We buy by open tender for the road, rail and fire services of several regions.
Their crews inspect bridges, roofs and masts from hired lifts, and need a six-rotor camera drone to do it from the air.

1. Supply 1,000 craft a year, at no more than 5,000 euros each with battery and without camera.
2. It carries the camera that we issue: 350 g with lens. The body is 111 mm wide, 59 high and 24 deep. The lens barrel is 60 mm across and reaches 27 mm ahead of the body, its axis 30 mm above the base. The base has a 1/4-20 UNC thread. The picture is 52 degrees tall, leaves by HDMI type C, and must reach the operator live.
3. In the hover, the camera aims all the way round without end, and from 10 degrees above level to straight down. The horizon stays level while the craft banks 30 degrees either way.
4. Aimed 10 degrees or more below level, the camera must not see what the craft stands on.
5. Take-off mass is at most 8 kg.
6. It hovers for 0.22 h on 800 W from a 22.2 V pack, which our chargers suit, and lands with a fifth of the charge left.
7. Full lift is at least 1.8 times the weight. If one rotor stops, the craft comes down under control.
8. Everything carried bears 3 g in gusts and hard landings. On level ground, camera and mounting stay 30 mm clear in any attitude.
9. In flight it spans at most 1.3 m. Stowed without tools, it stands in a van bay 1 m square and 0.6 m high.
10. A crew replaces a broken rotor and its support on site in ten minutes, with hexagon keys and no soldering.
11. Use is in dry weather only.
12. Spares go on a fixed price list for seven years, so we want few different ones.
13. The maker can call on casting, forging, composites, machining, sheet metal, moulding, extrusion, printing, electronics and finishing, in house or nearby.

## Design

**Lift, span and the pack**

I start from the heaviest craft allowed. 8 kg at 1.8 times its weight is 141 N, or 23.5 N a rotor, so I ask 25 N of each. The other load case is 3 g: the 1.4 kg pack pulls 41 N on its tray, and each of two legs takes 8 x 9.81 x 3 / 2 = 118 N on landing.

Propeller size sets the power. Six discs of 381 mm have 0.68 m2, and the ideal hover power at my design mass of 6.7 kg is 65.7^1.5 / sqrt(2 x 1.225 x 0.68), about 410 W. The 800 W allowed then asks for 51% overall from motors and blades, which is reachable. Propellers of 330 mm would need 15% more power. The rotors stand about 397 mm from the centre, and the cant brings neighbours as near as 394 mm, so the tips pass 13 mm apart at the closest. The craft spans 1.17 m. Propellers of 406 mm would overlap on this circle. The blades fold by hand for the van.

The pack is 22.2 V and 10 Ah, 222 Wh. 800 W for 0.22 h takes 176 Wh, 79% of it.

Each motor is a direct outrunner of 400 rpm a volt. In the hover it gives about 107 W at the shaft at an estimated 4,400 rpm, which is 0.23 N m against 0.3 rated, or 0.25 at the 7.25 kg tallied below; the peak is 0.55. Each rotor is canted 3 degrees, so that its thrust helps to yaw the craft: 25 x sin 3 x 0.4 = 0.52 N m at full thrust, about as much as the motor's own reaction.

**Six arms that come off**

An arm carries 25 N at 290 mm, so 7.25 N m at its root. A tube with end fittings would do, but it needs a motor mount, a pod and a root piece, all joined by hand. At 6,000 arms a year the price aim favours one moulding in PA6-GF30 that holds all of these. It is open below, so the core draws straight out, and a bonded cover closes it to a box. Stress is about 12 MPa at the open tenon (7.25 N m on some 600 mm3), and about 10 MPa at the neck.

A folding hinge at the root would put that moment into a pin and a lock, where play shows at once. I use a tapered tenon, 38 mm deep, in a moulded seat between two hub plates. A spring steel latch only keeps it from sliding out. A blind-mate plug carries power and signal, so no one solders in the field. Clockwise and anticlockwise arms differ by the cant. The same seat, turned over, puts a key in the way of the wrong one.

The lower hub plate is a 2 mm circuit board that feeds the arms; the upper is 1.5 mm phenolic laminate. Carbon plates and tubes would be lighter and stiffer, but the price decides against them: deck, tray and gimbal mount are routed from phenolic, and straight tubes are sawn from 7075 aluminium. That costs mass.

**Keeping legs and shake out of the picture**

Pack, landing gear and gimbal share a subframe of two 10 mm rails, 155 mm apart, hung from the arms by six silicone domes. I could isolate the camera alone, but with the pack on the same side of the rubber there is more mass to keep still. A capped sleeve runs through each dome, so the rubber works in compression and a torn dome cannot drop its load. The gimbal's clamps straddle the front isolators, and the tray's the rear ones. In a 3 g gust a rail sees 12 N at 65 mm, about 10 MPa. In a 3 g landing the legs hold it in the middle, and about 40 N at 122 mm give some 65 MPa, still far below yield at about 500.

Fixed legs would stand in the picture to both sides, so they swing up through 84 degrees. A leg with its skid weighs on its pivot with about 0.39 N m. With the leg up, the linkage turns that into 0.40 N m at the servo, against 1 N m rated. With the leg down, crank and link lie 3 degrees past their line against a pin. The skid stands 81 mm outside the pivot, so a 3 g landing gives 118 x 0.081 = 9.5 N m and about 640 N in the link. Its 4 mm pins are in double shear at 26 MPa, and the load bypasses the servo's gears.

**Aiming 350 g**

Geared servos would bring backlash into the picture. Each axis has a frameless motor at 1:1, on a hollow shaft in two 8 x 16 mm bearings. All three use the same housing, shaft, motor and driver, which shortens the spares list. Each axis runs near the mass centre of what it turns. Even the whole 1.6 kg, 5 mm off, needs 0.08 N m against 0.2 rated. Under a vertical 3 g the roll bearings work hardest: 1 kg, about 98 mm ahead of the front one and with 19 mm between them, loads it with some 180 N. A sideways 3 g is worse for the pan bearings. Both are to be confirmed with the supplier. The cradle has a bearing on its far side too, so it does not hang from the tilt drive alone.

Pan has a six-way slip ring and so no end. Roll and tilt pass their wires through the shafts, and have hard stops so that nobody winds them up. Eight thin rubber cones carry the gimbal as a second stage, at an estimated 17 Hz.

**Making, wiring and putting together**

Most small frame pieces at one to three a craft are turned, milled or laser-cut from 6061 aluminium. Blade holders and caps are blanked, and the heat sinks under the controllers are die-cast, because there are 6,000 a year. Cases and drive covers are moulded in ASA with draft. The yoke tube is bent round 42 mm, the tightest that it bears.

I buy wound stators, magnet rings, gimbal motors, servos, bearings, slip ring, pack, radios, satellite compass and connectors; base, bell and shaft of the rotor motors are turned here. Hover draws 41 A at 900 W and full thrust 135 A, which the slow 100 A main fuse passes for seconds. Each arm has a 30 A fuse. The battery plug is the only disconnect. Leads that cross the isolators hang slack. A converter turns the HDMI picture into analogue video for the transmitter beside the pack.

In each motor the upper bearing goes in first, then the bell's shaft, with a tube backing the inner ring. The lower bearing follows, pushed on both rings, so no press force crosses the balls. On the craft the hub comes first, then the arms, subframe, tray, gimbal and blades; the battery plug goes in last. To change an arm, a crew takes out two hanger screws, turns the hanger aside on its rubber, lifts the latch and pulls. The arm's root must pass over the isolator's sleeve, so they raise the arm about 6 mm against the other isolators as it slides.

**Against the brief**

The changes called for under the hover are not in the model yet: it still has the 381 mm propellers with their motors and arms, and the unlightened tubes and milled pieces.

- Price: not costed; pieces, bought parts and labour must be summed against the 5,000 euros before release. Moulded arms, phenolic plates, aluminium tubes and the repeated drive serve it.
- Camera and live picture: the model carries the 350 g, and the 111 mm body has 129 mm between the cheeks. The brief doesn't place lens and thread across the body; I drew them 20 and 30 mm from its middle. The buyer must confirm this, or saddle and base change. Radio range is to be tested.
- Aim: met in a level hover. Pan is endless, tilt runs from 15 degrees up to 120 down, roll 40 each way. In wind, a lean of more than 5 degrees toward the view loses the 10 degrees up, so the tilt's range and stop must move higher. When the craft leans more than 15 degrees toward where the camera looks, in fast flight or in a bank, the camera no longer reaches the horizon.
- Legs out of the picture: met in a level hover, with about 5 degrees to spare at the skids' rear ends; missed when the craft leans further than that toward them. So the flight controller must be set to keep the nose turned to where the camera looks, in a level hover too, which puts both skids abeam of the lens; whether it follows fast enough is to be tested. Aimed level and obliquely aft, the camera sees those ends. Looking aft, the transmitter's aerial and the pack do show.
- Mass: my tally of the pieces is 7.05 kg and 0.2 kg of wires, over the 6.7 kg I designed for. Under 8 kg, to be weighed.
- Hover: missed on that tally. 7.25 kg needs about 900 W, and 80% of the pack then lasts 0.20 h. Carbon tubes are the first remedy, at a price, but the straight aluminium ones weigh only about 0.4 kg in all, so they cannot save the 0.55 kg alone. Before release, stronger motors and arms 39 mm longer must also be worked out for propellers of 420 mm, which keep the gap between tips, span 2 x 436 + 420 = 1,292 mm and need 900 x 381 / 420 = 816 W. Tubes and milled pieces must save the rest, and also what these motors and arms add in mass; the hover power is then to be measured.
- Lift: 6 x 25 N, less the lean of the rotors, is 148 N, 1.89 times 8 kg; thrust is to be tested. With one rotor out and its opposite idling, four give 99 N against 78 N. Control in that state is to be tested.
- 3 g: rails and link pins hold by the sums above; the pan and roll bearings still need the supplier's ratings. All is to be tested. The legs have no up-lock, so the servos hold them in flight, at 3 g with 1.2 N m: above the 1 N m rated, below the 1.8 peak. If the legs sag in the test, they need an up-lock.
- Ground clearance: 36 mm with roll at 40 degrees and the worst tilt, and about 32 mm if a hand turns the roll to its stop at 45. The gimbal's sag on its cones takes about 1 mm of that; the give of buffers and legs is to be measured, and the legs made longer if under 30 mm remains.
- Span and bay: met at 1.17 m in flight; stowed, 0.86 m wide and 0.53 m high. With the 420 mm propellers it spans 1.29 m and stows 0.86 + 2 x 0.039 = 0.94 m wide, which still fits.
- Arm change: to be tested and timed, above all the root's way over the isolator. It needs a key for the two hanger screws.
- Dry weather: met. Nothing is sealed, so rain stays out of bounds.
- Few spares: met in part. Arms, blades and the bases of the landing gear still come in two hands. Red and green lenses would make four kinds of ready arm, so all six have the same clear lens over a two-colour lamp, which the flight controller sets through the arm's signal wire; that leaves two kinds. Seven years at fixed prices isn't secured: the makers of the bought parts must first commit to it.

design.py (build123d, millimetres) builds the pieces and their assembly, and ends with product, the parts list, where each made piece names the folder of its shop programs. Its other words: bodies: what moves as one, the first standing still; joins: how the copies of a body hold; joints: a tree, each at 0 in the pose drawn; stops: copies that meet at the end of a range; loops: pins that close a linkage; springs: their two ends; order: each copy with the way it comes from, and how far; show: about six seconds of the product at work; stands: false if it is held, hung or bolted down; yearly: how many are made in a year; spec: the ratings, loads, sizes and flows of such a product; drives: what moves each axis; tools: tool points with their payload; balances: it walks, flies, swims or balances; harnesses: wires and cables with their ends, holds and runs, cut to length. Part 1 of 4:

FILE: design.py
"""Camera hexacopter: six plug-in arms, an isolated subframe with retracting legs, and a three-axis gimbal."""
import math
from functools import cache

from build123d import *


def polar(radius, angle, about=(0, 0)):
    return about[0] + radius * math.cos(math.radians(angle)), about[1] + radius * math.sin(math.radians(angle))


def tan(angle):
    return math.tan(math.radians(angle))


def four(x, y):
    return [(x, y), (-x, y), (-x, -y), (x, -y)]


SIDES = (1, -1)  # left, right; x is forward
DATUM = 260  # the hub above the lowest point of the flying craft
DRAFT, LEAD_IN, PRESS_FIT, TUBE_PLAY = 1, 0.4, 0.01, 0.2
PITCH = {2: 0.4, 2.5: 0.45, 3: 0.5, 4: 0.7, 6: 1}
CLEAR = {2: 2.2, 2.2: 2.5, 2.5: 2.8, 2.9: 3.2, 3: 3.4}
PILOT = {2.2: 1.75, 2.9: 2.3}

# Hub
ARMS = [30 + 60 * k for k in range(6)]
MOUTH_R, MOUTH_Z = 116, 7.5  # where an arm enters its seat
WAIST_R, WAIST_ARC = 95, 39
POWER_T, TOP_T, BOARD_T = 2, 1.5, 1.6
SEAT_L, SEAT_W, SEAT_H, SEAT_BOSS = 38, 41.5, 29, 6.6
SOCKET_W, SOCKET_H, TENON_PLAY = 36.4, 24, 0.1  # the play is over the tenon; its rim lies in the socket's corners
CRUSH, CRUSH_W, CRUSH_Y = 0.04, 2, 9  # two ribs on the tenon take that play up as the taper goes home
HAND_KEY_L, HAND_KEY_T, HAND_KEY_Y = 6.5, 2, 15.3  # it stops an arm of the wrong hand before its contacts meet
SEAT_HOLES = [(x, s * 22.5) for x in (-32, -6) for s in SIDES]
POWER_Z, TOP_Z = MOUTH_Z - SEAT_H / 2 - POWER_T, MOUTH_Z + SEAT_H / 2
DECK_Z = TOP_Z + TOP_T
WINDOW_R, WINDOW = 59, (30, 14)
PLUG_W, PLUG_H, PLUG_NOSE, PLUG_TAIL = 18, 8, 8, 9
CONTACTS = [(-5, 0, 3), (5, 0, 3), (0, -1.3, 1), (0, 1.3, 1)]  # across, up, diameter
SOCKET_PINS_R, SOCKET_PIN_HOLE = 65, 3.3
INLET_R, INLET_ANGLE, PACK_PLUG, PACK_NOSE = 86, -120, (24, 26, 13), 12  # the battery plug's grip stands out of the hub's waist
PACK_POLES, PACK_CONTACT, PACK_PINS_R, PACK_PIN_HOLE = (6.5, -6.5), 7, 68, 5.3  # minus, plus
GEAR_OUTLET, GIMBAL_OUTLET, RADIO_OUTLET = (-34, 0), (54, -4), (-60, 0)
LATCH_T, LATCH_W, LATCH_BEND, LATCH_TAB, LATCH_ANGLE, LATCH_R = 0.76, 14, 12, 11, 45, 3.1
LATCH_BAR, LATCH_EYE = (9, 53), (5.6, 9)
BARB_AT, BARB, BARB_W, BARB_GAP = 4.5, 2.2, 3.2, 1.6  # two ribs, so that the wall doesn't sink
LATCH_PLAY, LATCH_HOLE = 0.15, 3.6  # the wide holes let each latch be set to its barb
LATCH_PRELOAD, LATCH_LAND = 0.3, 2.5  # a land before the barb keeps the leaf lifted by so much
CATCH_X, LAND_Z = BARB_AT + LATCH_EYE[0] / 2 - LATCH_PLAY, SEAT_H / 2 + TOP_T + LATCH_PRELOAD

# Arm: x runs up its rise from the seat's mouth
RISE, CANT, ARM_WALL, COVER_T = 8, 3, 2.2, 1.5
ARM_ROWS = [(-6, 43, 14), (35, 40, 9), (70, 33, 5), (105, 27, 4), (140, 23, 4.7), (175, 21, 6), (210, 21, 7.5), (245, 26, 8.7), (280, 41, 9)]  # x, width, top
POD_X, POD_D, POD_RIM, POD_STEP, COLLAR_D, POD_TOP, POD_FLOOR = 290, 56, -0.5, 4, 49, 10.5, 2.5
SHOULDER_X, SHOULDER_L, SHOULDER_W, SHOULDER_TOP = 255, 16, 33, 10.4
RIM_KNEE = 258  # the rim climbs to here and then lies level with the pod's
LUG_R, LUG_D, LUG_TOP = 22.5, 7, 9
LUGS = [polar(LUG_R, a) for a in (55, 145, 215, 305)]
RIBS, RIB_T, RIB_SLANT, WIRE_ROOM = [40, 68, 90, 124, 144, 164, 184, 204, 224], 1.3, 30, 6.8
COVER_START, COVER_SCREWS, HANGER_SCREWS, HANGER_PAD = -1, [(106, 0), (246, 9.3), (246, -9.3)], (5.5, 13), -13.6
INSERT_D, INSERT_L = 4, 6  # M3 heat-set insert
PHASE_R, PHASE_PITCH, PHASE_SLOT, SUPPLY_LANDS_X = 17.5, 3.6, (13, 5.6), -16
SINK_H, SINK_FLOOR, SINK_RECESS = 3.5, 1.5, 1.8
ESC_D, ESC_Z = 51, POD_RIM
BULK_D, BULK_L, BULK_X, BULK_Y, BULK_Z = 6.3, 12, -26, 7.6, 3.3  # two capacitors lie beyond the board, in the arm's neck
BULK_LEADS, BULK_HOLE = (-22.9, -20.4), 0.8
LAMP_R, LENS_D, LENS_RIM = 22, 5, 3.8
THERMAL_PAD, THERMAL_AT = (9, 36, 1.25), 4  # squeezed to 1 under the transistors
TIE_W, TIE_T, TIE_HEAD, TIES = 2.5, 1, 4.5, (47, 68, 93, 154)
PAD_T, PAD_SQUEEZE, PAD_W, PAD_EYE, PAD_HOLE = 1, 0.25, 27, 14, 4

# Rotor motor, 41 x 14 stator: z from the underside of its base; profiles are (radius, z)
MOTOR_D, MOTOR_SHAFT, SHIM_T = 46, 4, 0.3
MOTOR_HOLES = [polar(12.5, 45 + 90 * k) for k in range(4)]  # four M3 on a 25 mm circle
MOTOR_BEARINGS, STATOR_Z, STATOR_H = (2.6, 19.2), 6.5, 14
BASE_OUT = [(21, 0), (22, 1), (22, 3), (14.7, 3), (14.7, 5.5), (8, 5.5), (8, STATOR_Z), (6.47, STATOR_Z), (6.47, 22.6), (6.07, 23)]
MOTOR_SEAT = (9 - PRESS_FIT) / 2  # 684 bearing
BASE_IN = [(9, 0), (9, 2.6), (4.8, 2.6), (MOTOR_SEAT, 2.9), (MOTOR_SEAT, 6.6), (3.9, 6.6), (3.9, 19.2), (MOTOR_SEAT, 19.2), (MOTOR_SEAT, 22.7), (4.8, 23)]
BELL_UNDER, BELL_TOP, BOSS_TOP, BOSS_D, GRUB_Z = 23.5, 27.5, 35, 10, 32.6
BELL_OUT = [(21.77, 21), (22.07, 21.3), (22.07, 23), (23, 23), (23, 24.5), (19.5, BELL_TOP), (BOSS_D / 2, BELL_TOP), (BOSS_D / 2, 34.6), (4.6, BOSS_TOP)]
BELL_BORE = MOTOR_SHAFT - 0.03  # the shaft is pressed in
BELL_IN = [(20.9, 21), (20.9, BELL_UNDER), (BELL_BORE / 2 + 0.3, BELL_UNDER), (BELL_BORE / 2, 23.8), (BELL_BORE / 2, BOSS_TOP)]
VENT_R, VENT, VENT_SLANT = 15, (9, 5), 60
CLIP_Z, CLIP_T, SHAFT_FLAT, FLAT_Z, FLAT_W = 1.7, 0.6, 1.7, GRUB_Z - 1, 5  # the flat is a notch, so the grub screw also holds the thrust by shape
SHAFT_OUT = [(1.7, 0.3), (2, 0.6), (2, 1.6), (1.6, 1.6), (1.6, 2.3), (2, 2.3), (2, 34.7), (1.7, BOSS_TOP)]  # DIN 6799 groove 3.2

# Propeller, 15 x 5.2 inch, folding
PROP_D, PROP_PITCH, HINGE_X, HOLDER_Y = 381, 132, 16, 9
HOLDER_T, CAP_T, CAP_W, WASHER_T, ROOT_T, ROOT_W, ROOT_L = 3.04, 1.52, 11, 0.5, 4, 14, 18
NOSE_T, TRAILING_T = 0.85, 0.5  # the thinnest land that the mould fills
BLADE_ROWS = [(28, 13, 3.4, 0), (38, 15, 3.4, 0.25), (52, 25, 3, 0.65), (70, 33, 2.5, 1), (95, 33, 2, 1), (120, 29, 1.7, 1),
              (145, 24, 1.4, 1), (170, 18, 1.2, 1), (PROP_D / 2, 10, 1, 1)]  # radius, chord, thickness, share of the full twist
BLADE_SPANS = BLADE_ROWS[:4], BLADE_ROWS[3:]  # shank, and working span
FOLD = 118.5
PROP_ANGLES = [-64, 12, 20, -67, -73, -54]
BLADE_Z = BELL_TOP + HOLDER_T + WASHER_T + ROOT_T / 2
CAP_Z = BLADE_Z + ROOT_T / 2 + WASHER_T

# Isolators and rails
ISOLATOR_R, DOME_D, DOME_H, DOME_Z, DOME_NECK, REBOUND_H = 160, 19, 13, -18, 10, 2.72
HANGER_T, HANGER_W, HANGER_WEB, HANGER_START, HANGER_CORNER = 2.28, 16, 145.5, 0, 2
RAIL_D, RAIL_WALL, RAIL_L, RAIL_Y, RAIL_Z = 10, 1.5, 450, 77.5, -40
RAIL_BORE, FERRULE_D, FERRULE_L = RAIL_D + 0.1, 12, 16
RAIL_OUT = [(RAIL_D / 2 - LEAD_IN, -RAIL_L / 2), (RAIL_D / 2, LEAD_IN - RAIL_L / 2), (RAIL_D / 2, RAIL_L / 2 - LEAD_IN), (RAIL_D / 2 - LEAD_IN, RAIL_L / 2)]
CLAMP_D, CLAMP_L, CLAMP_FOOT, CLAMP_EAR, EAR_W, PINCH_Z, SLIT = 15, 12, 12, 11, 9, 8.3, 1.2
CARRY_X, CARRY_Y = polar(ISOLATOR_R, ARMS[0])
FOOT_OFFSET = CARRY_Y - RAIL_Y
SLEEVE_OUT = [(2.7, -5), (3, -4.7), (3, DOME_H), (5, DOME_H), (6, 14), (6, 17), (5.5, 17.5)]
SLEEVE_IN = [(1.6, -5), (1.6, 14.5), (3, 14.5), (3, 17.5)]
STOOL_OUT = [(5.5, 0), (6.5, 1), (6.5, 4.6), (6.1, 5)]

# Landing gear: places are (y, z) of the left side
PIVOT, SERVO_AT, SPRING_POST = (130, -69), (102, -52), (148, -43)
BRIDGE_W, BRIDGE_H, BRIDGE_THREAD, BRIDGE_EAR, BRIDGE_EAR_T = 10, 8, 8, 4.5, 4  # it hangs the gear from a side arm's isolator
BRIDGE_AT = (ISOLATOR_R, RAIL_Z + CLAMP_FOOT - BRIDGE_H / 2)
LEG_UP, LEG_L, LEG_D, LEG_WALL = 10, 295, 22, 1
LEVER_R, LEVER_AT, CRANK_R, CRANK_TIP, LINK_L, OVER_CENTRE = 16, 138.5, 13, 4, 22, 3
FORK_W, FORK_GAP, LEVER_THROAT, CRANK_THROAT = 9, 3.3, 8.5, 4.2  # crank and lever hold the link in double shear
GEAR_GAP, GEAR_BASE_T, PLATE_T = 13.5, 16, 3.04
BASE_MID, BASE_FRONT = GEAR_GAP + GEAR_BASE_T / 2, GEAR_GAP + GEAR_BASE_T
PIVOT_D, BUSH_D, LINK_EYE, STOP_HOLE, STOP_L, SPIGOT_BORE = 5, 7, 4, 2.98, 16, 11
SERVO, SERVO_OFFSET, SERVO_NOSE, SERVO_EAR, SERVO_HOLES = (20, 40, 27), 10, 6.5, 2.5, four(5, 24)  # standard servo: 40 x 20, holes 48 x 10
SPLINE, SPLINE_L = (25, 2.7, 3), 3.5  # 25-tooth servo spline: root and tip radius
CRANK_WALL, CRANK_HUB, CRANK_HOLLOW, CRANK_JOURNAL, CRANK_SEAT = 6, 10, 6.1, 8, 10  # the crank's own bushes keep landing loads off the servo
SERVO_FACE = CRANK_WALL + SPLINE_L + 0.5
BAR_HOLES, BAR_HOLE, BAR_Z, BAR_H, BASE_TOP, BASE_PINCH_Z = (41, 65), 3.2, -38, 16, -32, RAIL_Z + 13.4
HOLDER_W, HOLDER_NECK, SPIGOT_L, KEY_AT, LEG_HOLE = 25, 12, 28, 26, 3.2
SPRING_D, SPRING_WIRE, SPRING_COILS, SPRING_FREE, EYE_AT, EYE_R, COLLAR_W, POST_BORE = 6, 0.6, 90, 64, 108, 15.5, 6, 3.2
POST_OUT = [(2.7, 0), (3, 0.3), (3, 12.5), (2.5, 12.5), (2.5, 14.5), (3, 14.5), (3, 26.7), (2.7, 2 * GEAR_GAP)]
TEE_L, TEE_D, TEE_NECK, TEE_SPIGOT, TEE_HOLLOW, TEE_SCREW = 32, 19, 16, 22, 15, 24
TEE_LIP = 5  # the tee ends short of the skid's underside, so that the buffers meet the ground first
TEE_RIB_W, TEE_RIB_Z = 5, -3.6
SKID_L, SKID_D, SKID_WALL, SLEEVE_L, SLEEVE_D, SLEEVE_WALL = 460, 11, 1, 200, 15, 1.9
BUFFER_END = 5
BUFFER_OUT = [(6, 0), (8, 2), (8, 8), (10, 9), (10, 11), (9.3, 12), (10, 13), (10, 22), (9.3, 23), (10, 24), (10, 26), (6.8, 33)]

# Battery tray and radios
TRAY_T, TRAY_CLAMPS, TRAY_HALF, TRAY_WAIST, TRAY_LOBE = 3, (-203, -70), 88, 46, 15
UNDER_Z = RAIL_Z - CLAMP_FOOT
TRAY_Z = UNDER_Z - TRAY_T
BATTERY, BATTERY_X, GRIP_PAD = (184, 58, 54), -138, (140, 46, 1)
BATTERY_Z = TRAY_Z - GRIP_PAD[2] - BATTERY[2] / 2
BALANCE_AT = (17, 15, -90)
STRAPS, STRAP_W, STRAP_T = (-166, -127), 25, 1.2
BRACKET_T, BRACKET_W, BRACKET_OUT, BRACKET_IN, BRACKET_DROP = 1.52, 30, 10, 8, 46
RADIO, RADIO_Z, TAPE_T = (31, 11, 22), -89, 1
STATUS_AT = (-208, -24)

# Avionics
LARGE_CASE, SMALL_CASE = (56, 42, (21, 36)), (28, 40, (13, 12))  # length, width, and the windows toward +y and -y
CASE_H, CASE_WALL, CASE_BOARD_Z, CASE_BOSS = 14, 1.5, 3.2, 5.6
CASE_FOOT = TAPE_T + CASE_WALL
PEGS, PEG_D, PEG_L, PEG_HOLE, PEG_WAY = [(-8, s * 15) for s in SIDES], 2.6, 2.4, 2.8, 3.6  # they set the gyros' axes
FLIGHT_AT, INERTIAL_AT, GEAR_BOX_AT = (40, 0), (-6, 0), (-84, 0)
MAST_AT, MAST_D, MAST_SOCKET, MAST_L, MAST_SEAT = polar(76, 244), 5, 5.1, 116, 9
MAST_LOCK, MAST_DOWEL, PUCK_SCREWS, PUCK_THREAD = 5, (6.8, 0), [(0, s * 11) for s in SIDES], 5  # they keep the compass facing forward
DOWEL_D, DOWEL_L, DOWEL_HOLE, DOWEL_SLIP = 2, 8, 1.98, 2.05
MAST_FOOT_OUT = [(8.6, 0), (9, 0.4), (9, 3), (5, 3), (4.5, 3.5), (4.5, 19.5), (4, 20)]
PLATFORM_OUT = [(3.5, -9), (4, -8.5), (4, -1), (6, 0), (16, 0), (16, 2)]
PUCK_D, PUCK_H = 50, 12

# Gimbal drive: z points to its output, from the housing's face; its box lies toward +x
CAN_D, CAN_L, CAN_EDGE, BOX_X, BOX_W, LID_H, LID_WALL, LID_SEAT = 54, 26, 2.5, 44, 36, 8, 1.4, 1.2
SEAM_Z, SEAM_W, SEAM_DEPTH = -7, 0.8, 0.4
SNOUT_D, SNOUT_L, STUB_D, STUB_END, STUB_SCREW, WIRE_BORE = 22, 24, 12, 34, 29.5, 5
STUB_HEAD, STUB_SEAT = 6, 10.7  # from the shaft's axis to the head of the M3x8 screw that locks a piece on it
FRAMELESS_D, FRAMELESS_Z, FRAMELESS_H, WINDING_R, CAN_FLOOR = 44, -16, 8, 17, -4
DRIVE_BEARINGS, CIRCLIP_Z, DRIVER_Z, MAGNET_Z = (18, -1), -2, -24, -23
MAGNET_D, SENSOR_R = 15, 9  # 81 mT radial and 49 mT tangential at the angle sensor
GIMBAL_SEAT, CIRCLIP_D = 16, 16.8  # 688 bearing, DIN 472 groove
OUTER_SPACER, INNER_SPACER, SPACER_L = (14, 15.9), (8.1, 10.2), DRIVE_BEARINGS[0] - DRIVE_BEARINGS[1] - 5
INNER_SPACER_L = SPACER_L - 0.04  # shorter, so that the nut takes the play out of the bearings
FLANGE_D, FLANGE_T, NECK_D, NECK_L = 44, 4, 30, 23.5
FLANGE_HOLES = [polar(18, 45 + 90 * k) for k in range(4)]
LID_HOLES = [polar(24.5, a) for a in (60, 180, 300)]
DRIVER_HOLES, INLET_X, INLET_D = [(26, s * 12) for s in SIDES], 36, 7
DRIVER_NOTCH = (15, 13)  # the wires come through it to the plugs, which lie right under the cover
DRIVE_SHAFT_OUT = [(3.6, MAGNET_Z), (4, -22.6), (4, 23), (5.25, 23), (5.25, 24.5), (5.99, 24.5), (5.99, 33.6), (5.59, STUB_END)]
SLIP_D, SLIP_Z, SLIP_L, SLIP_SEAT, SLIP_RETURN = 12.5, -32, 17, 7, (5, 13)
SLIP_NOSE_D, SLIP_NOSE_L, COUPLING_L = 4, 5, 13  # a rubber tube turns the slip ring and lets it float
TUBE_D, TUBE_WALL, TUBE_Z, TUBE_SEAT, TUBE_PLUG = 19, 1.5, 14, 17, 12
TUBE_SOCKET, TUBE_SCREW, TUBE_HOLE, BUSH_WAY = TUBE_D + TUBE_PLAY, TUBE_SEAT + TUBE_PLUG / 2, 3.2, INLET_D + 0.5
PAN_COLLAR_OUT = [(21.6, 0), (22, 0.4), (22, 3.4), (21.4, FLANGE_T), (15, FLANGE_T), (15, 19.5), (14, 20.5)]

# Gimbal: mount, pan arm, yoke and cradle
PAN_X, PAN_POSE, TILT_POSE = 144, -9, 23
MOUNT_CLAMP, DAMPER_AT, MOUNT_T, DAMPER_D, DAMPER_T, DAMPER_NECK = 60, (73, 97), 3, 32, 5, 22
MOUNT_Z = UNDER_Z - MOUNT_T - DAMPER_T
DAMPER_STEM, DAMPER_BORE, DAMPER_HUB, DAMPER_HOLLOW, DAMPER_RIM, DAMPER_PEAK, DAMPER_WEB = 7, 6.8, 11, 19, 2.5, 3.8, 1.3
DAMPER_OUT = [(DAMPER_NECK / 2, -MOUNT_T / 2), (DAMPER_NECK / 2, 0), (DAMPER_D / 2, 0), (DAMPER_D / 2 - 0.2, DAMPER_RIM), (DAMPER_HOLLOW / 2, DAMPER_RIM),
              (DAMPER_HUB / 2, DAMPER_PEAK), (DAMPER_HUB / 2, DAMPER_T)]
DAMPER_IN = [(DAMPER_HOLLOW / 2, -MOUNT_T / 2), (DAMPER_HOLLOW / 2, DAMPER_RIM - DAMPER_WEB), (DAMPER_HUB / 2, DAMPER_PEAK - DAMPER_WEB),
             (DAMPER_BORE / 2, DAMPER_PEAK - DAMPER_WEB), (DAMPER_BORE / 2, DAMPER_T)]
CUP_OUT = [(16.5, -2.5), (18, -1), (18, 0), (DAMPER_STEM / 2, 0), (DAMPER_STEM / 2, 11.5), (DAMPER_STEM / 2 - 0.5, 12)]  # its stem preloads each ring by 0.5
CUP_THREAD, CUP_DISH = 4, (16, -1.7)
ROLL_Z, ROLL_X, YOKE_X, TILT_X, TILT_Y = -217, -88, -42, 40, 78  # each axis runs through the mass centre of what it turns
YOKE_BEND = 42  # the tightest that this tube bears
POST_X, POST_TOP, POST_SCREW_Z = ROLL_X + TUBE_Z, -110, -116
PAN_ARM_W = 25
PAN_WAY, PAN_WAY_Z, PAN_WAY_FLOOR = (56, 14, 3.5, (-40, 0)), -103, -109  # the way of the wires
PAN_ARM = [(14, -84.5), (-14, -84.5), (-14, -90), (-22, -97), (-42, -97), (-58, -107), (-87, -107), (-87, -123), (-58, -123), (-34, -111), (14, -111)]
PAN_ARM_HOLE, PAN_ARM_HOLES = 5, [(x, -102.5) for x in (-18, -26, -34, -42)]
ROLL_HUB_OUT = [(14.5, 0), (15, 0.5), (15, 31), (12.5, 33.5)]
ROLL_STOP, ROLL_STOP_R, ROLL_STOP_SEAT, STOP_GROOVE = 45, 13.1, 5, (2.5, 2.5)  # a dowel in a groove, just past the controller's range
YOKE_ARM_Y, YOKE_ARM_T, YOKE_ARM_END, YOKE_ARM_SEAMS = -122, 10, 12.5, (-29, 26)
YOKE_ARM_SCREW = 6  # from the outer face
CRADLE_Z, CRADLE_T, CRADLE_BACK, CRADLE_FRONT, CRADLE_RIGHT = -22, 5, -32, 14, -92
CRADLE_LEFT, LEFT_CHEEK_T, RIGHT_CHEEK_T, CHEEK_SCREWS = TILT_Y - NECK_L - 1, 10, 6, (-18, 4)
CHEEK = [(-30, CRADLE_Z), (26, CRADLE_Z), (26, -2), (21, 24), (7, 27), (7, 46), (-15, 46), (-15, 12), (-30, -4)]
CAMERA, CAMERA_AT, LENS_AT, LENS_BARREL, LENS_FRONT, TRIPOD_AT = (24, 111, 59), (-10, -20), (0, CRADLE_Z + 30), 60, 29, (-12, 10)
CHEEK_R, TRIPOD_HOLE = 13, 6.6
TILT_STOP = polar(19.5, 50)  # a pin that meets the yoke before a hand can wind up the wires
SADDLE_T, SADDLE_W, SADDLE_H, SADDLE_SCREW = 14, 66, 20, 22
CONVERTER, CONVERTER_AT, CONVERTER_SCREWS = (20, 38, 30), (36, CRADLE_RIGHT + RIGHT_CHEEK_T / 2, -13), (-18, -8)
GYRO_AT = (-8, -19)

# Supply, and the pins of the links
PACK_VOLTS = 22.2
BUS = ("GND", "CANH", "CANL", "VIDEO", "VIDEO_RETURN")  # pins 2 to 6; pin 1 is the supply
GIMBAL_BUS = ("GND", "CAN2H", "CAN2L", *BUS[3:])
RADIO_LINK = ("GND", "+5V", "SBUS")
FLIGHT_LINK = ("+5V", *BUS[:3], *GIMBAL_BUS[:3], "VSENSE", "SBUS", *[f"PWM{n}" for n in range(1, 7)])

UP = (Align.CENTER, Align.CENTER, Align.MIN)
LEVEL = Rot(0, RISE, 0)  # the seat's axes as the arm sees them
SIDEWAYS = Plane((0, 0, 0), x_dir=(0, 0, 1), z_dir=(0, 1, 0))  # places on it are (z, x), depths are y


def bearing_of(a, b):
    return math.degrees(math.atan2(b[1] - a[1], b[0] - a[0]))


def corner(a, b, opposite):
    """The angle of a triangle between its sides a and b."""
    return math.degrees(math.acos((a * a + b * b - opposite * opposite) / (2 * a * b)))


# The retract linkage: drawn with the leg up; with the leg down, crank and link lie in line
LEVER_PIN = polar(LEVER_R, LEG_UP + LEVER_AT, PIVOT)
CRANK_UP = bearing_of(SERVO_AT, LEVER_PIN) - corner(CRANK_R, math.dist(SERVO_AT, LEVER_PIN), LINK_L)
CRANK_PIN = polar(CRANK_R, CRANK_UP, SERVO_AT)
LEVER_DOWN = bearing_of(PIVOT, SERVO_AT) - corner(LEVER_R, math.dist(PIVOT, SERVO_AT), CRANK_R + LINK_L)
CRANK_DOWN = bearing_of(SERVO_AT, polar(LEVER_R, LEVER_DOWN, PIVOT)) + OVER_CENTRE
CRANK_SWING = CRANK_DOWN - CRANK_UP
STOP_PIN = polar(CRANK_TIP + 1.5, CRANK_DOWN + 75, polar(CRANK_R, CRANK_DOWN, SERVO_AT))


# Sketches and features that many pieces share

def outline(points, plane=Plane.XY, radius=0):
    with BuildSketch(plane) as sketch:
        Polygon(*points, align=None)
        if radius:
            fillet(sketch.vertices(), radius)
    return sketch.sketch


def half_section(outside, inside=0):
    """A turned piece's half section; inside is a profile, or the diameter of a plain bore."""
    if not isinstance(inside, list):
        inside = [(inside / 2, outside[0][1]), (inside / 2, outside[-1][1])]
    return outline(outside + inside[::-1], Plane.XZ)


def belt(discs, plane=Plane.XY):
    """The outline that runs anticlockwise round discs (x, y, radius); a negative radius is a hollow corner."""
    spans = []
    for a, b in zip(discs, discs[1:] + discs[:1]):
        normal = bearing_of(a, b) - math.degrees(math.acos((a[2] - b[2]) / math.dist(a[:2], b[:2])))
        spans.append((polar(a[2], normal, a), polar(b[2], normal, b)))
    with BuildSketch(plane) as sketch:
        with BuildLine():
            for span, following in zip(spans, spans[1:] + spans[:1]):
                TangentArc(span[1], following[0], tangent=Line(*span) % 1)
        make_face()
    return sketch.sketch


def slab(length, width, radius=0, at=(0, 0), plane=Plane.XY):
    return outline([(at[0] + x, at[1] + y) for x, y in four(length / 2, width / 2)], plane, radius)


def slots(length, width, places, angle=0, plane=Plane.XY):
    with BuildSketch(plane) as sketch:
        with Locations(*places):
            SlotOverall(length, width, rotation=angle)
    return sketch.sketch


def at_height(z):
    return Plane.XY.offset(z)


def boss(d, start, end, places=((0, 0),), plane=Plane.XY, draft=0, mode=Mode.ADD):
    """Round bosses square to the plane, d across at start and narrowing by the draft toward end."""
    length = abs(end - start)
    with Locations(*[plane.location * Pos(x, y, start) * Rot(0 if end > start else 180, 0, 0) for x, y in places]):
        if draft:
            Cone(d / 2, d / 2 - length * tan(draft), length, align=UP, mode=mode)
        else:
            Cylinder(d / 2, length, align=UP, mode=mode)


def hole(d, start, end, places=((0, 0),), plane=Plane.XY, draft=0, lead_in=0):
    boss(d, start, end, places, plane, draft, Mode.SUBTRACT)
    if lead_in:
        boss(d + 2 * lead_in, start, start + math.copysign(2 * lead_in, end - start), places, plane, 45, Mode.SUBTRACT)


def tapped(size, start, end, places=((0, 0),), plane=Plane.XY):
    """Blind metric threads, with the core hole three pitches deeper and the drill's point."""
    way, core = math.copysign(1, end - start), size - PITCH[size]
    floor = end + way * 3 * PITCH[size]
    hole(size, start, end, places, plane)
    hole(core, end, floor, places, plane)
    hole(core, floor, floor + way * 0.29 * core, places, plane, 59)


def cut(sketch, amount, **how):
    extrude(sketch, amount, mode=Mode.SUBTRACT, **how)


# Hub

def hub_outline():
    with BuildSketch() as sketch:
        RegularPolygon(MOUTH_R, 6, major_radius=False)
        with PolarLocations(WAIST_R + WAIST_ARC, 6):
            Circle(WAIST_ARC, mode=Mode.SUBTRACT)
        fillet(sketch.vertices(), 3)
        with PolarLocations(MOUTH_R, 6, ARMS[0]), Locations(*SEAT_HOLES):
            Circle(CLEAR[2.9] / 2, mode=Mode.SUBTRACT)
    return sketch.sketch


PACK_PINS = [polar(across, INLET_ANGLE + 90, polar(PACK_PINS_R, INLET_ANGLE)) for across in PACK_POLES]


def make_power_plate():
    with BuildPart() as plate:
        extrude(hub_outline(), POWER_T)
        hole(SOCKET_PIN_HOLE, 0, POWER_T, [polar(across, arm + 90, polar(SOCKET_PINS_R, arm)) for arm in ARMS for across, _, _ in CONTACTS[:2]])
        hole(PACK_PIN_HOLE, 0, POWER_T, PACK_PINS)
    return plate.part


def make_top_plate():
    with BuildPart() as plate:
        extrude(hub_outline(), TOP_T)
        cut(slots(*WINDOW, PolarLocations(WINDOW_R, 6).local_locations, 90), TOP_T)
        hole(CLEAR[3], 0, TOP_T, [MAST_AT])
        hole(DOWEL_SLIP, 0, TOP_T, [MAST_DOWEL], Plane(Pos(*MAST_AT)))
        hole(PEG_HOLE, 0, TOP_T, PEGS, Plane(Pos(*INERTIAL_AT)))
    return plate.part


def make_battery_socket():
    """x = 0 is its mouth."""
    length, width, height = PACK_PLUG
    with BuildPart() as socket:
        extrude(slab(width, height, 2, plane=Plane.YZ), -length)
        cut(pack_key(0), -PACK_NOSE - 0.5)
        boss(PACK_CONTACT, -PACK_NOSE - 0.5, -2, [(y, 0) for y in PACK_POLES], Plane.YZ)
    return socket.part


def pack_key(more):
    """The nose of the battery plug: round at minus and square at plus."""
    (minus, plus), r = PACK_POLES, PACK_PLUG[2] / 2 - 1.3 + more
    return belt([(minus, 0, r), (plus - r + 1, r - 1, 1), (plus - r + 1, 1 - r, 1)], Plane.YZ)


def make_battery_plug():
    length, width, height = PACK_PLUG
    with BuildPart() as plug:
        extrude(slab(width, height, 2, plane=Plane.YZ), length)
        with Locations(*[(length - 8, 0, s * height / 2) for s in SIDES]), GridLocations(3, 1, 4, 1):
            Box(1.5, width - 8, 1, mode=Mode.SUBTRACT)
        extrude(pack_key(PRESS_FIT), -PACK_NOSE)
        hole(PACK_CONTACT, -PACK_NOSE, -1, [(y, 0) for y in PACK_POLES], Plane.YZ)
    return plug.part


def seat_socket():
    """The tapered room of the tenon."""
    with BuildPart() as room:
        extrude(slab(SOCKET_W, SOCKET_H, plane=Plane((0, 0, 0), x_dir=(0, 1, 0), z_dir=(-1, 0, 0))), SEAT_L + 2, taper=DRAFT)
        cut(slab(8, HAND_KEY_T, at=(HAND_KEY_Y + 4, 0), plane=Plane.YZ.offset(HAND_KEY_L - SEAT_L)), -HAND_KEY_L - 3, taper=-DRAFT)
    return room.part


def make_arm_seat():
    with BuildPart() as seat:
        with BuildSketch():
            with Locations((1 - SEAT_L / 2, 0)):
                Rectangle(SEAT_L + 2, SEAT_W)
        extrude(amount=SEAT_H / 2, taper=DRAFT)
        boss(SEAT_BOSS, 0, SEAT_H / 2, SEAT_HOLES, draft=DRAFT)
        hole(PILOT[2.9], SEAT_H / 2, 0, SEAT_HOLES, draft=DRAFT / 2)
        mirror(about=Plane.XY)
        split(bisect_by=Plane.YZ, keep=Keep.BOTTOM)
        add(seat_socket(), mode=Mode.SUBTRACT)
    return seat.part


def strip_section(path, thickness, radius, plane=Plane.XZ):
    """The section of a bent strip, from the path of its middle and its inner bend radius."""
    with BuildSketch(plane) as sketch:
        with BuildLine():
            FilletPolyline(*path, radius=radius + thickness / 2)
            offset(amount=thickness / 2)
        make_face()
        for end, before in ((path[0], path[1]), (path[-1], path[-2])):
            with Locations(Pos(*end) * Rot(0, 0, bearing_of(before, end))):
                Rectangle(thickness, 2 * thickness, align=(Align.MIN, Align.CENTER), mode=Mode.SUBTRACT)
    return sketch.sketch


LATCH_PATH = [(SEAT_HOLES[0][0], LATCH_T / 2), (LATCH_BEND, LATCH_T / 2), polar(LATCH_TAB, LATCH_ANGLE, (LATCH_BEND, LATCH_T / 2))]


def make_arm_latch():
    with BuildPart() as latch:
        extrude(strip_section(LATCH_PATH, LATCH_T, LATCH_R), LATCH_W / 2, both=True)
        extrude(slab(*LATCH_BAR, 2, (SEAT_HOLES[0][0], 0)), LATCH_T)
        hole(LATCH_HOLE, 0, LATCH_T, SEAT_HOLES[:2])
        cut(slab(*LATCH_EYE, 0.5, (BARB_AT, 0)), LATCH_T)
    return latch.part


PLUG_Z = (PLUG_H - SOCKET_H) / 2 + SEAT_L * tan(DRAFT) + TENON_PLAY


def make_arm_plug():
    """x = 0 is the tenon's end; its wall sits between the two flanges."""
    with BuildPart() as plug:
        extrude(slab(PLUG_W, PLUG_H, plane=Plane.YZ), PLUG_TAIL)
        for x in (-1.1, ARM_WALL + 0.1):
            extrude(slab(PLUG_W + 3, PLUG_H + 1.5, at=(0, 0.75), plane=Plane.YZ.offset(x)), 1)
        extrude(slab(PLUG_W - 2, PLUG_H - 2, 1, plane=Plane.YZ), -PLUG_NOSE)
        for y, z, d in CONTACTS:
            hole(d, -PLUG_NOSE, -1, [(y, z)], Plane.YZ)
    return plug.part


def make_arm_socket():
    floor = -SEAT_H / 2 - PLUG_Z
    with BuildPart() as socket:
        extrude(slab(PLUG_W + 2, 5 - floor, at=(0, (5 + floor) / 2), plane=Plane.YZ.offset(-1.6)), -15)
        cut(slab(PLUG_W - 1.6, PLUG_H - 1.6, 1, plane=Plane.YZ), -PLUG_NOSE - 0.5)
        for y, z, d in CONTACTS:
            boss(d, -PLUG_NOSE - 0.5, -2.5, [(y, z)], Plane.YZ)
    return socket.part


# Arm

RIM_ROOT = (LEVEL * Pos(0, 0, -SOCKET_H / 2)).position


def rim(x):
    """The height of the arm's open underside."""
    return RIM_ROOT.Z + (POD_RIM - RIM_ROOT.Z) * min((x - RIM_ROOT.X) / (RIM_KNEE - RIM_ROOT.X), 1)


def under_rim(drop=0):
    """All that lies under the arm's rim, which is its parting."""
    root = (RIM_ROOT.X, RIM_ROOT.Z - drop)
    back = polar(100, 180 - RISE - DRAFT, root)
    with BuildPart() as room:
        extrude(outline([(back[0], -80), (400, -80), (400, POD_RIM - drop), (RIM_KNEE, POD_RIM - drop), root, back], Plane.XZ), 100, both=True)
    return room.part


def motor_seat(hand):
    return Pos(POD_X, 0, POD_TOP) * Rot(hand * CANT, 0, 0)


def channel_section(plane, width, low, top, radius=0):
    """A drafted section that is width across at the height low, and runs on far below it."""
    half = lambda z: width / 2 - (z - low) * tan(1.5 * DRAFT)
    with BuildSketch(plane) as sketch:
        Polygon((-half(-20), -20), (half(-20), -20), (half(top), top), (-half(top), top), align=None)
        if radius:
            fillet(sketch.vertices().group_by(Axis.Y)[-1], radius)
    return sketch.sketch


@cache
def arm_beam(inset):
    with BuildPart() as beam:
        loft([channel_section(Plane.YZ.offset(x), width - 2 * inset, rim(x), top - inset, 3.5 - inset) for x, width, top in ARM_ROWS])
        split(bisect_by=Plane(LEVEL * Plane.YZ.offset(inset).location))
    return beam.part


@cache
def arm_body(inset):
    """Tenon, beam and pod as one solid, inset from the skin."""
    step, foot, collar = POD_STEP - inset, POD_D / 2 - inset * 0.9, COLLAR_D / 2 - inset
    lean = lambda radius, z: (radius - (z - POD_RIM) * tan(1.5 * DRAFT), z)
    with BuildPart() as body:
        pod = [(0, -20), lean(foot, -20), lean(foot, step - 0.5), (foot - 0.8, step), lean(collar, step), lean(collar, 20), (0, 20)]
        revolve(outline([(POD_X + r, z) for r, z in pod], Plane.XZ), Axis((POD_X, 0, 0), (0, 0, 1)))
        split(bisect_by=Plane(motor_seat(1)).offset(-inset * POD_FLOOR / ARM_WALL), keep=Keep.BOTTOM)
        add(arm_beam(inset))
        loft([channel_section(Plane(Pos(x, 0, 0) * Rot(0, lean_in, 0) * Plane.YZ.location), SHOULDER_W - 2 * inset, POD_RIM, SHOULDER_TOP - inset, 3 - inset)
              for x, lean_in in ((SHOULDER_X + inset, 2 * DRAFT), (SHOULDER_X + SHOULDER_L, -2 * DRAFT))], ruled=True)
        ends = [(x, inset - x * tan(DRAFT)) for x in (inset - SEAT_L, inset + 1)]
        loft([channel_section(Plane(LEVEL * Plane.YZ.offset(x).location), SOCKET_W - 2 * less, -SOCKET_H / 2, SOCKET_H / 2 - TENON_PLAY - less, 3 - inset)
              for x, less in ends], ruled=True)
        flank = [(HAND_KEY_Y - 0.4 - inset - z * tan(1.5 * DRAFT), z) for z in (30, -30)]
        cut(outline([*flank, (30, -30), (30, 30)], Plane(LEVEL * Plane.YZ.offset(HAND_KEY_L + 0.5 + inset - SEAT_L).location)), -2 * HAND_KEY_L)
    return body.part


def plug_notch():
    with BuildPart() as notch:
        extrude(channel_section(Plane(LEVEL * Plane.YZ.offset(-SEAT_L).location), PLUG_W + 0.1, PLUG_Z + PLUG_H / 2, PLUG_Z + PLUG_H / 2), ARM_WALL + 1)
    return notch.part


@cache
def make_arm_ccw():
    lugs = [(POD_X + x, y) for x, y in LUGS]
    foot, peak = SOCKET_H / 2, LAND_Z + BARB
    with BuildPart() as webs:
        for k, x in enumerate(RIBS):
            extrude(slab(RIB_T, 60, plane=Plane(Pos(x, 0, rim(x) + WIRE_ROOM) * Rot(0, 0, RIB_SLANT * (-1) ** k))), 20, taper=-DRAFT)
        boss(2 * INSERT_D, -14, 20, [(x, 0) for x in HANGER_SCREWS], draft=-DRAFT)
        boss(4.4, -14, 20, COVER_SCREWS, draft=-DRAFT)
        add(arm_body(ARM_WALL / 2), mode=Mode.INTERSECT)
    with BuildPart() as arm:
        add(arm_body(0))
        barb = [(CATCH_X + x, z) for x, z in ((-7, foot), (LATCH_LAND + 1, foot), (LATCH_LAND, LAND_Z), (0, LAND_Z), (0, peak), (-2.4, peak))]
        for s in SIDES:
            extrude(outline(barb, Plane(LEVEL * Plane.XZ.offset(s * (BARB_GAP + BARB_W) / 2).location)), BARB_W / 2, both=True)
            extrude(slab(SEAT_L - 1, CRUSH_W, at=(1 - SEAT_L / 2, s * CRUSH_Y), plane=Plane(LEVEL * Pos(0, 0, SOCKET_H / 2 + CRUSH) * Rot(0, -DRAFT, 0))), -1)
        add(arm_body(ARM_WALL), mode=Mode.SUBTRACT)
        add(webs.part)
        boss(LUG_D, POD_STEP - 1, LUG_TOP, lugs, draft=DRAFT)
        boss(LUG_D, POD_STEP - 1, ESC_Z + BOARD_T, lugs, draft=DRAFT)
        add(lug_roots(lugs))
        add(under_rim(), mode=Mode.SUBTRACT)
        add(plug_notch(), mode=Mode.SUBTRACT)
        hole(PILOT[2.2], ESC_Z + BOARD_T, LUG_TOP - 1.1, lugs, draft=DRAFT / 2)
        for x in HANGER_SCREWS:
            hole(INSERT_D - 0.08, rim(x) - 1, rim(x) + INSERT_L + 1, [(x, 0)])
            hole(INSERT_D - 0.08, rim(x) + INSERT_L + 1, 9, [(x, 0)], draft=DRAFT)
        for x, y in COVER_SCREWS:
            hole(PILOT[2.2], rim(x) - 1, rim(x) + 7, [(x, y)], draft=DRAFT / 2)
        hole(PAD_HOLE + 0.8, POD_STEP, 20, [(POD_X + x, y) for x, y in MOTOR_HOLES])
        cut(slots(PHASE_SLOT[0], PHASE_SLOT[1] + 0.8, [(POD_X + PHASE_R, 0)], 90, at_height(POD_STEP)), 20)  # room for two leads to cross
    return arm.part


def lug_roots(lugs):
    """Inside the pod the lugs widen up to its ceiling."""
    with BuildPart() as roots:
        boss(LUG_D + 0.2, ESC_Z + BOARD_T, 20, lugs, draft=-DRAFT)
        add(arm_body(ARM_WALL / 2), mode=Mode.INTERSECT)
    return roots.part


def make_arm_cw():
    with BuildPart() as arm:
        mirror(make_arm_ccw(), about=Plane.XZ)
    return arm.part


def cover_seat(x):
    return rim(x) - COVER_T - 0.4


def make_arm_cover():
    with BuildPart() as cover:
        add(arm_beam(0))
        add(under_rim(), mode=Mode.INTERSECT)
        add(under_rim(COVER_T), mode=Mode.SUBTRACT)
        split(bisect_by=Plane.YZ.offset(COVER_START))
        hole(POD_D + 0.6, -20, 20, [(POD_X, 0)])
        extrude(slab(28, HANGER_W + 2, 2, (14, 0), at_height(HANGER_PAD)), 1.7)
        hole(CLEAR[3], -20, 0, [(x, 0) for x in HANGER_SCREWS])
        for x, y in COVER_SCREWS:
            boss(6, cover_seat(x), cover_seat(x) + 1, [(x, y)])
            hole(CLEAR[2.2], -20, 5, [(x, y)])
    return cover.part


def make_heat_sink():
    """z = 0 is the pod's rim."""
    edge, floor = POD_D / 2, SINK_FLOOR - SINK_H
    with BuildPart() as sink:
        revolve(outline([(0, -SINK_H), (edge - 0.9, -SINK_H), (edge - 0.1, 0.8 - SINK_H), (edge, 0), (edge - 1.8, 0), (edge - 2.1, floor), (0, floor)], Plane.XZ), Axis.Z)
        fillet(sink.edges().filter_by(GeomType.CIRCLE).filter_by_position(Axis.Z, floor - 0.1, floor + 0.1), 0.6)
        boss(8.4, floor, ESC_Z - POD_RIM, LUGS, draft=6)
        hole(5, -SINK_H, SINK_RECESS - SINK_H, LUGS, draft=5)
        hole(2.9, 0, -2, LUGS, draft=4)
        hole(LENS_D + 0.3, floor, -SINK_H, [(-LAMP_R, 0)], draft=4)
    return sink.part


def make_lens():
    with BuildPart() as lens:
        with BuildSketch(Plane.XZ):
            with BuildLine():
                Polyline((0.6, -2.4), (0, -2.4), (0, -0.7), (1.3, -0.7), (1.4, 1.4), (LENS_D / 2 - 0.05, 1.4), (LENS_D / 2, 0), (LENS_RIM, 0), (LENS_RIM - 0.05, -1))
                RadiusArc((LENS_RIM - 0.05, -1), (0.6, -2.4), 6)
            make_face()
        revolve(axis=Axis.Z)
    return lens.part


def make_thermal_pad():
    with BuildPart() as pad:
        extrude(slab(*THERMAL_PAD[:2], 2), THERMAL_PAD[2])
    return pad.part


def make_speed_controller():
    with BuildPart() as board:
        boss(ESC_D, 0, BOARD_T)
        hole(CLEAR[2.2], 0, BOARD_T, LUGS)
        hole(BULK_HOLE, 0, BOARD_T, [(x, s * BULK_Y) for x in BULK_LEADS for s in SIDES])
    return board.part


def make_bulk_capacitor():
    """It lies on its side, with its leads bent down to the board."""
    with BuildPart() as can:
        boss(BULK_D, BULK_X, BULK_X - BULK_L, [(0, BULK_Z)], Plane.YZ)
        for x, z in zip(BULK_LEADS, (BULK_Z - 1.25, BULK_Z + 1.25)):
            boss(0.5, BULK_X, x, [(0, z)], Plane.YZ)
            boss(0.6, -0.6, z + 0.3, [(x, 0)])
    return can.part


def arm_tie(x):
    """A cable tie round the arm, with its head at an upper corner."""
    beam = arm_beam(0).intersect(Face.make_rect(80, 80, Plane.YZ.offset(x))).faces()[0].bounding_box()
    low, top = rim(x) - COVER_T, beam.max.Z
    half = beam.max.Y - (low - beam.min.Z) * tan(1.5 * DRAFT)
    corner_y = half - 3.5 - (top - 3.5 - low) * tan(1.5 * DRAFT)
    loop = lambda more: belt([(half, low, 0.01 + more), (corner_y, top - 3.5, 3.5 + more), (-corner_y, top - 3.5, 3.5 + more), (-half, low, 0.01 + more)], Plane.YZ.offset(x))
    with BuildPart() as band:
        extrude(loop(TIE_T), TIE_W)
        extrude(slab(TIE_HEAD, TIE_HEAD, 0.5, (half + 2, top - 2), Plane.YZ.offset(x - 1)), TIE_W + 2)
        cut(loop(0.02), 2 * TIE_W, both=True)
    return band.part


def make_motor_pad():
    with BuildPart() as pad:
        extrude(slab(PAD_W, PAD_W, 4), PAD_T)
        hole(PAD_HOLE, 0, PAD_T, MOTOR_HOLES)
        hole(PAD_EYE, 0, PAD_T)
    return pad.part


# Rotor motor and propeller

def make_motor_base():
    with BuildPart() as base:
        revolve(half_section(BASE_OUT, BASE_IN), Axis.Z)
        hole(3, 0, STATOR_Z, MOTOR_HOLES)
        cut(slots(*PHASE_SLOT, [(PHASE_R + 0.1, 0)], 90), STATOR_Z)
    return base.part


def make_motor_stator():
    with BuildPart() as stator:
        boss(41, 0, STATOR_H)
        hole(13, 0, STATOR_H)
        with PolarLocations(18, 24, 7.5):
            Box(6, 1.2, STATOR_H, align=UP, mode=Mode.SUBTRACT)
        with Locations((0, 0, -2.5)), PolarLocations(17.4, 24):
            Box(4.2, 3.4, STATOR_H + 5, align=UP)
    return stator.part


def make_magnet_ring():
    with BuildPart() as ring:
        boss(MOTOR_D, 4, 23)
        hole(44.2, 4, 23)
        with Locations((0, 0, STATOR_Z)), PolarLocations(21.5, 22):
            Box(1.5, 4.8, STATOR_H, align=UP)
    return ring.part


def make_motor_bell():
    with BuildPart() as bell:
        revolve(half_section(BELL_OUT, BELL_IN), Axis.Z)
        cut(slots(*VENT, PolarLocations(VENT_R, 6).local_locations, VENT_SLANT, at_height(BELL_UNDER)), BELL_TOP - BELL_UNDER)
        hole(3, BELL_UNDER, BELL_TOP, [(0, s * HOLDER_Y) for s in SIDES])
        hole(2.5, 0, BOSS_D, [(GRUB_Z, 0)], SIDEWAYS)
    return bell.part


def make_motor_shaft():
    with BuildPart() as shaft:
        revolve(half_section(SHAFT_OUT), Axis.Z)
        cut(slab(FLAT_W, 6, at=(FLAT_Z, 0), plane=SIDEWAYS.offset(SHAFT_FLAT)), 1)
    return shaft.part


HOLDER_LOBES = [(HINGE_X, 0, 6.5), (0, HOLDER_Y, 5), (-HINGE_X, 0, 6.5), (0, -HOLDER_Y, 5)]


def make_blade_holder():
    with BuildPart() as holder:
        extrude(belt(HOLDER_LOBES), HOLDER_T)
        hole(BOSS_D + 0.1, 0, HOLDER_T)
        hole(3, 0, HOLDER_T, [(s * HINGE_X, 0) for s in SIDES])
        hole(3.2, 0, HOLDER_T, [(0, s * HOLDER_Y) for s in SIDES])
    return holder.part


def make_blade_cap():
    with BuildPart() as cap:
        extrude(slots(2 * HINGE_X + CAP_W, CAP_W, [(0, 0)]), CAP_T)
        hole(3.1, 0, CAP_T, [(s * HINGE_X, 0) for s in SIDES])
    return cap.part


def blade_station(radius, chord, thickness, twist):
    """A blade section's plane, and its points from the leading edge back: across, camber, half the thickness."""
    angle = twist * math.degrees(math.atan(PROP_PITCH / (2 * math.pi * radius)))
    nose, tail = (edge + (thickness - edge - 0.8) * (1 - twist) for edge in (NOSE_T, TRAILING_T))
    points = [(chord * (0.5 - 0.1 * twist - s), 0.16 * twist * chord * s * (1 - s), (edge + (thickness - edge) * full) / 2)
              for s, full, edge in ((nose / 2 / chord, 0, nose), (0.2, 0.85, nose), (0.4, 1, nose), (0.7, 0.75, tail), (1, 0, tail))]
    return Plane((radius - HINGE_X, 0, 0), x_dir=(0, *polar(1, angle)), z_dir=(1, 0, 0)), points


def blade_section(plane, points):
    with BuildSketch(plane) as sketch:
        with BuildLine():
            back = Spline(*[(y, z + half) for y, z, half in points])
            face = Spline(*[(y, z - half) for y, z, half in points])
            ThreePointArc(back @ 0, (points[0][0] + points[0][2], points[0][1]), face @ 0)
            Line(back @ 1, face @ 1)
        make_face()
    return sketch.sketch


@cache
def make_blade_ccw():
    with BuildPart() as blade:
        for span in BLADE_SPANS:
            loft([blade_section(*blade_station(*row)) for row in span])
        extrude(belt([(0, 0, ROOT_W / 2), (ROOT_L, 1 - ROOT_W / 2, 1), (ROOT_L, ROOT_W / 2 - 1, 1)]), ROOT_T / 2, both=True)
        hole(3.2, -ROOT_T, ROOT_T)
    return blade.part

def make_blade_cw():
    with BuildPart() as blade:
        mirror(make_blade_ccw(), about=Plane.XZ)
    return blade.part


# Isolators and rails

HANGER_ROOT = (Pos(MOUTH_R - ISOLATOR_R, 0, MOUTH_Z - DOME_Z) * Rot(0, -RISE, 0) * Pos(HANGER_START, 0, HANGER_PAD - HANGER_T / 2)).position
HANGER_X = HANGER_WEB + HANGER_T / 2 - ISOLATOR_R
HANGER_PATH = [(HANGER_W / 2, -HANGER_T / 2), (HANGER_X, -HANGER_T / 2), (HANGER_X, HANGER_ROOT.Z + (HANGER_X - HANGER_ROOT.X) * tan(RISE)), (HANGER_ROOT.X, HANGER_ROOT.Z)]


def make_isolator_hanger():
    """The origin is the middle of the dome's seat."""
    with BuildPart() as hanger:
        extrude(strip_section(HANGER_PATH, HANGER_T, HANGER_T), HANGER_W / 2, both=True)
        fillet(hanger.edges().filter_by(Axis.Z).group_by(Axis.X)[-1], 6)
        fillet([e for e in hanger.edges() if abs(e.length - HANGER_T) < 0.01 and e.center().X < HANGER_ROOT.X + 1], HANGER_CORNER)
        hole(DOME_NECK, -HANGER_T, 0)
        hole(CLEAR[3], -HANGER_T, HANGER_T, [(x - HANGER_START, 0) for x in HANGER_SCREWS], Plane(Pos(HANGER_ROOT) * Rot(0, -RISE, 0)))
    return hanger.part


def make_isolator_dome():
    low = -HANGER_T - REBOUND_H
    with BuildPart() as dome:
        with BuildSketch(Plane.XZ):
            with BuildLine():
                Polyline((4.6, 9), (4.4, DOME_H), (3, DOME_H), (3, low), (5.2, low), (6, low + 1.5), (6, -HANGER_T), (DOME_NECK / 2, -HANGER_T),
                         (DOME_NECK / 2, 0), (DOME_D / 2, 0), (DOME_D / 2, 1.5))
                TangentArc((DOME_D / 2, 1.5), (4.6, 9), tangent=(0, 1))
            make_face()
        revolve(axis=Axis.Z)
    return dome.part


def make_isolator_sleeve():
    with BuildPart() as sleeve:
        revolve(half_section(SLEEVE_OUT, SLEEVE_IN), Axis.Z)
    return sleeve.part


def make_isolator_stool():
    with BuildPart() as stool:
        revolve(half_section(STOOL_OUT, 2 * SLEEVE_IN[0][0]), Axis.Z)
    return stool.part


def tube(d, wall, length):
    with BuildPart() as piece:
        boss(d, -length / 2, length / 2)
        hole(d - 2 * wall, -length / 2, length / 2)
    return piece.part


def make_rail():
    with BuildPart() as rail:
        revolve(half_section(RAIL_OUT, RAIL_D - 2 * RAIL_WALL), Axis.Z)
    return rail.part


def make_rail_ferrule():
    """The rear stop of the tray's clamps."""
    return ring(RAIL_BORE, FERRULE_D, FERRULE_L)


def make_isolator_bridge():
    with BuildPart() as bridge:
        extrude(slab(BRIDGE_W, BRIDGE_H), GEAR_GAP, both=True)
        hole(3, -BRIDGE_H, BRIDGE_H, plane=SIDEWAYS)
        for s in SIDES:
            tapped(3, s * GEAR_GAP, s * (GEAR_GAP - BRIDGE_THREAD))
    return bridge.part


def make_rail_cap():
    stem = RAIL_D / 2 - RAIL_WALL + 0.15
    with BuildPart() as cap:
        revolve(outline([(0, 11), (4.4, 11), (5.3, 10), (5.5, 0), (stem, 0), (stem, -7), (stem - 0.6, -8), (1.9, -8), (1.6, 7), (0, 7)], Plane.XZ), Axis.Z)
    return cap.part


def clamp_section():
    with BuildSketch() as sketch:
        Circle(CLAMP_D / 2)
        Rectangle(CLAMP_D, CLAMP_FOOT, align=(Align.CENTER, Align.MIN))
        Rectangle(EAR_W, CLAMP_EAR, align=(Align.CENTER, Align.MAX))
        fillet([v for v in sketch.vertices() if abs(v.Y) > 1], 0.5)
    return sketch.sketch


def make_rail_clamp():
    """The rail runs along z, the foot looks to +y, and the pinch screw comes from +x."""
    with BuildPart() as clamp:
        extrude(clamp_section(), CLAMP_L / 2, both=True)
        hole(RAIL_BORE, -CLAMP_L, CLAMP_L)
        cut(slab(SLIT, CLAMP_EAR, at=(0, -CLAMP_EAR / 2)), CLAMP_L, both=True)
        hole(3, 0, CLAMP_FOOT, [(0, FOOT_OFFSET)], SIDEWAYS)
        hole(2.5, -EAR_W, 0, [(-PINCH_Z, 0)], Plane.YZ)
        hole(CLEAR[2.5], 0, EAR_W, [(-PINCH_Z, 0)], Plane.YZ)
    return clamp.part


# Landing gear: flat pieces lie in x and y as they stand in the craft's y and z

SERVO_MID = (SERVO_AT[0], SERVO_AT[1] - SERVO_OFFSET)
SERVO_SCREWS = [(SERVO_MID[0] + y, SERVO_MID[1] + z) for y, z in SERVO_HOLES]


@cache
def make_left_base():
    """The servo goes into its pocket from the front; behind it stands the wall that carries the crank."""
    ear, fillet_z, foot = BASE_PINCH_Z + 2.2, BASE_TOP + 2.6, SERVO_MID[1] - 27
    with BuildPart() as base:
        extrude(belt([(BAR_HOLES[0], BAR_Z, 5), (66, -47.5, -3.5), (74, -46.5, 3), (83, -53, -3.5), (91, foot, 4), (113, foot, 4), (*PIVOT, 9), (*SPRING_POST, 5),
                      (118, BASE_TOP - 3, 3), (RAIL_Y + 8, fillet_z, -2.6), (RAIL_Y + 4.3, ear, 1), (RAIL_Y - 4.3, ear, 1), (RAIL_Y - 8, fillet_z, -2.6)],
                     at_height(GEAR_GAP)), GEAR_BASE_T)
        extrude(belt([(92, foot + 1, 4), (112, foot + 1, 4), (*STOP_PIN, 4), (112, BASE_TOP - 5, 4), (92, BASE_TOP - 5, 4)], at_height(GEAR_GAP)), CRANK_WALL - GEAR_GAP)
        extrude(belt([(144, -49, 4), (*BRIDGE_AT, BRIDGE_EAR), (138, -41, 4)], at_height(GEAR_GAP)), BRIDGE_EAR_T)
        cut(slab(SERVO[0] + 1, SERVO[1] + 1, 3.3, SERVO_MID, at_height(CRANK_WALL + SPLINE_L)), BASE_FRONT)
        cut(slab(SERVO[0] + 1, 56, 3.3, SERVO_MID, at_height(SERVO_FACE + SERVO_NOSE)), BASE_FRONT)
        cut(belt([(126, -45, 3.3), (128, -56.5, 3.3), (136, -48, 3.3)]), BASE_FRONT)
        hole(RAIL_BORE, 0, BASE_FRONT, [(RAIL_Y, RAIL_Z)])
        hole(CLEAR[3], 0, BASE_FRONT, [BRIDGE_AT])
        cut(slab(SLIT, 20, at=(RAIL_Y, RAIL_Z + 10)), BASE_FRONT)
        hole(3, 0, BASE_FRONT, [SPRING_POST, *SERVO_SCREWS, *[(y, BAR_Z) for y in BAR_HOLES]])
        hole(CRANK_SEAT, 0, BASE_FRONT, [SERVO_AT])
        hole(STOP_HOLE, 0, BASE_FRONT, [STOP_PIN])
        hole(4, 0, BASE_FRONT, [PIVOT])
        hole(3, RAIL_Y - 6, RAIL_Y, [(BASE_PINCH_Z, BASE_MID)], Plane.YZ)
        hole(CLEAR[3], RAIL_Y, RAIL_Y + 6, [(BASE_PINCH_Z, BASE_MID)], Plane.YZ)
    return base.part


def make_right_base():
    with BuildPart() as base:
        mirror(make_left_base(), about=Plane.XY)
    return base.part


def make_rear_frame():
    wing = [(62, -55, -6), (*PIVOT, 9), (*BRIDGE_AT, BRIDGE_EAR), (134, -30, -6), (RAIL_Y, RAIL_Z - 0.5, 9)]
    with BuildPart() as frame:
        extrude(belt(wing + [(-y, z, r) for y, z, r in wing[::-1]]), PLATE_T)
        for s in SIDES:
            cut(belt([(s * y, z, 3) for y, z in [(116, -46), (123, -57), (135, -47)][::s]]), PLATE_T)
            for d, (y, z) in ((RAIL_D + 0.3, (RAIL_Y, RAIL_Z)), (PIVOT_D, PIVOT), (CRANK_SEAT, SERVO_AT), (CLEAR[3], SPRING_POST), (CLEAR[3], BRIDGE_AT)):
                hole(d, 0, PLATE_T, [(s * y, z)])
    return frame.part


def make_cross_bar():
    with BuildPart() as bar:
        extrude(slab(2 * BAR_HOLES[1] + 11, BAR_H, 3), PLATE_T)
        hole(BAR_HOLE, 0, PLATE_T, [(s * y, 0) for s in SIDES for y in BAR_HOLES])
    return bar.part


def spline_section():
    teeth, root, tip = SPLINE
    return outline([polar(tip if k % 2 else root, 180 * k / teeth) for k in range(2 * teeth)])


def make_servo_case():
    """z = 0 is the face that the output leaves; the case runs to +z."""
    with BuildPart() as case:
        extrude(slab(*SERVO[:2], 2.5, (0, -SERVO_OFFSET)), SERVO[2])
        extrude(slab(SERVO[0] - 2, 55, 2, (0, -SERVO_OFFSET), at_height(SERVO_NOSE)), SERVO_EAR)
        hole(3.6, 0, SERVO[2], [(y, z - SERVO_OFFSET) for y, z in SERVO_HOLES])
        hole(6.1, 0, 6)
    return case.part
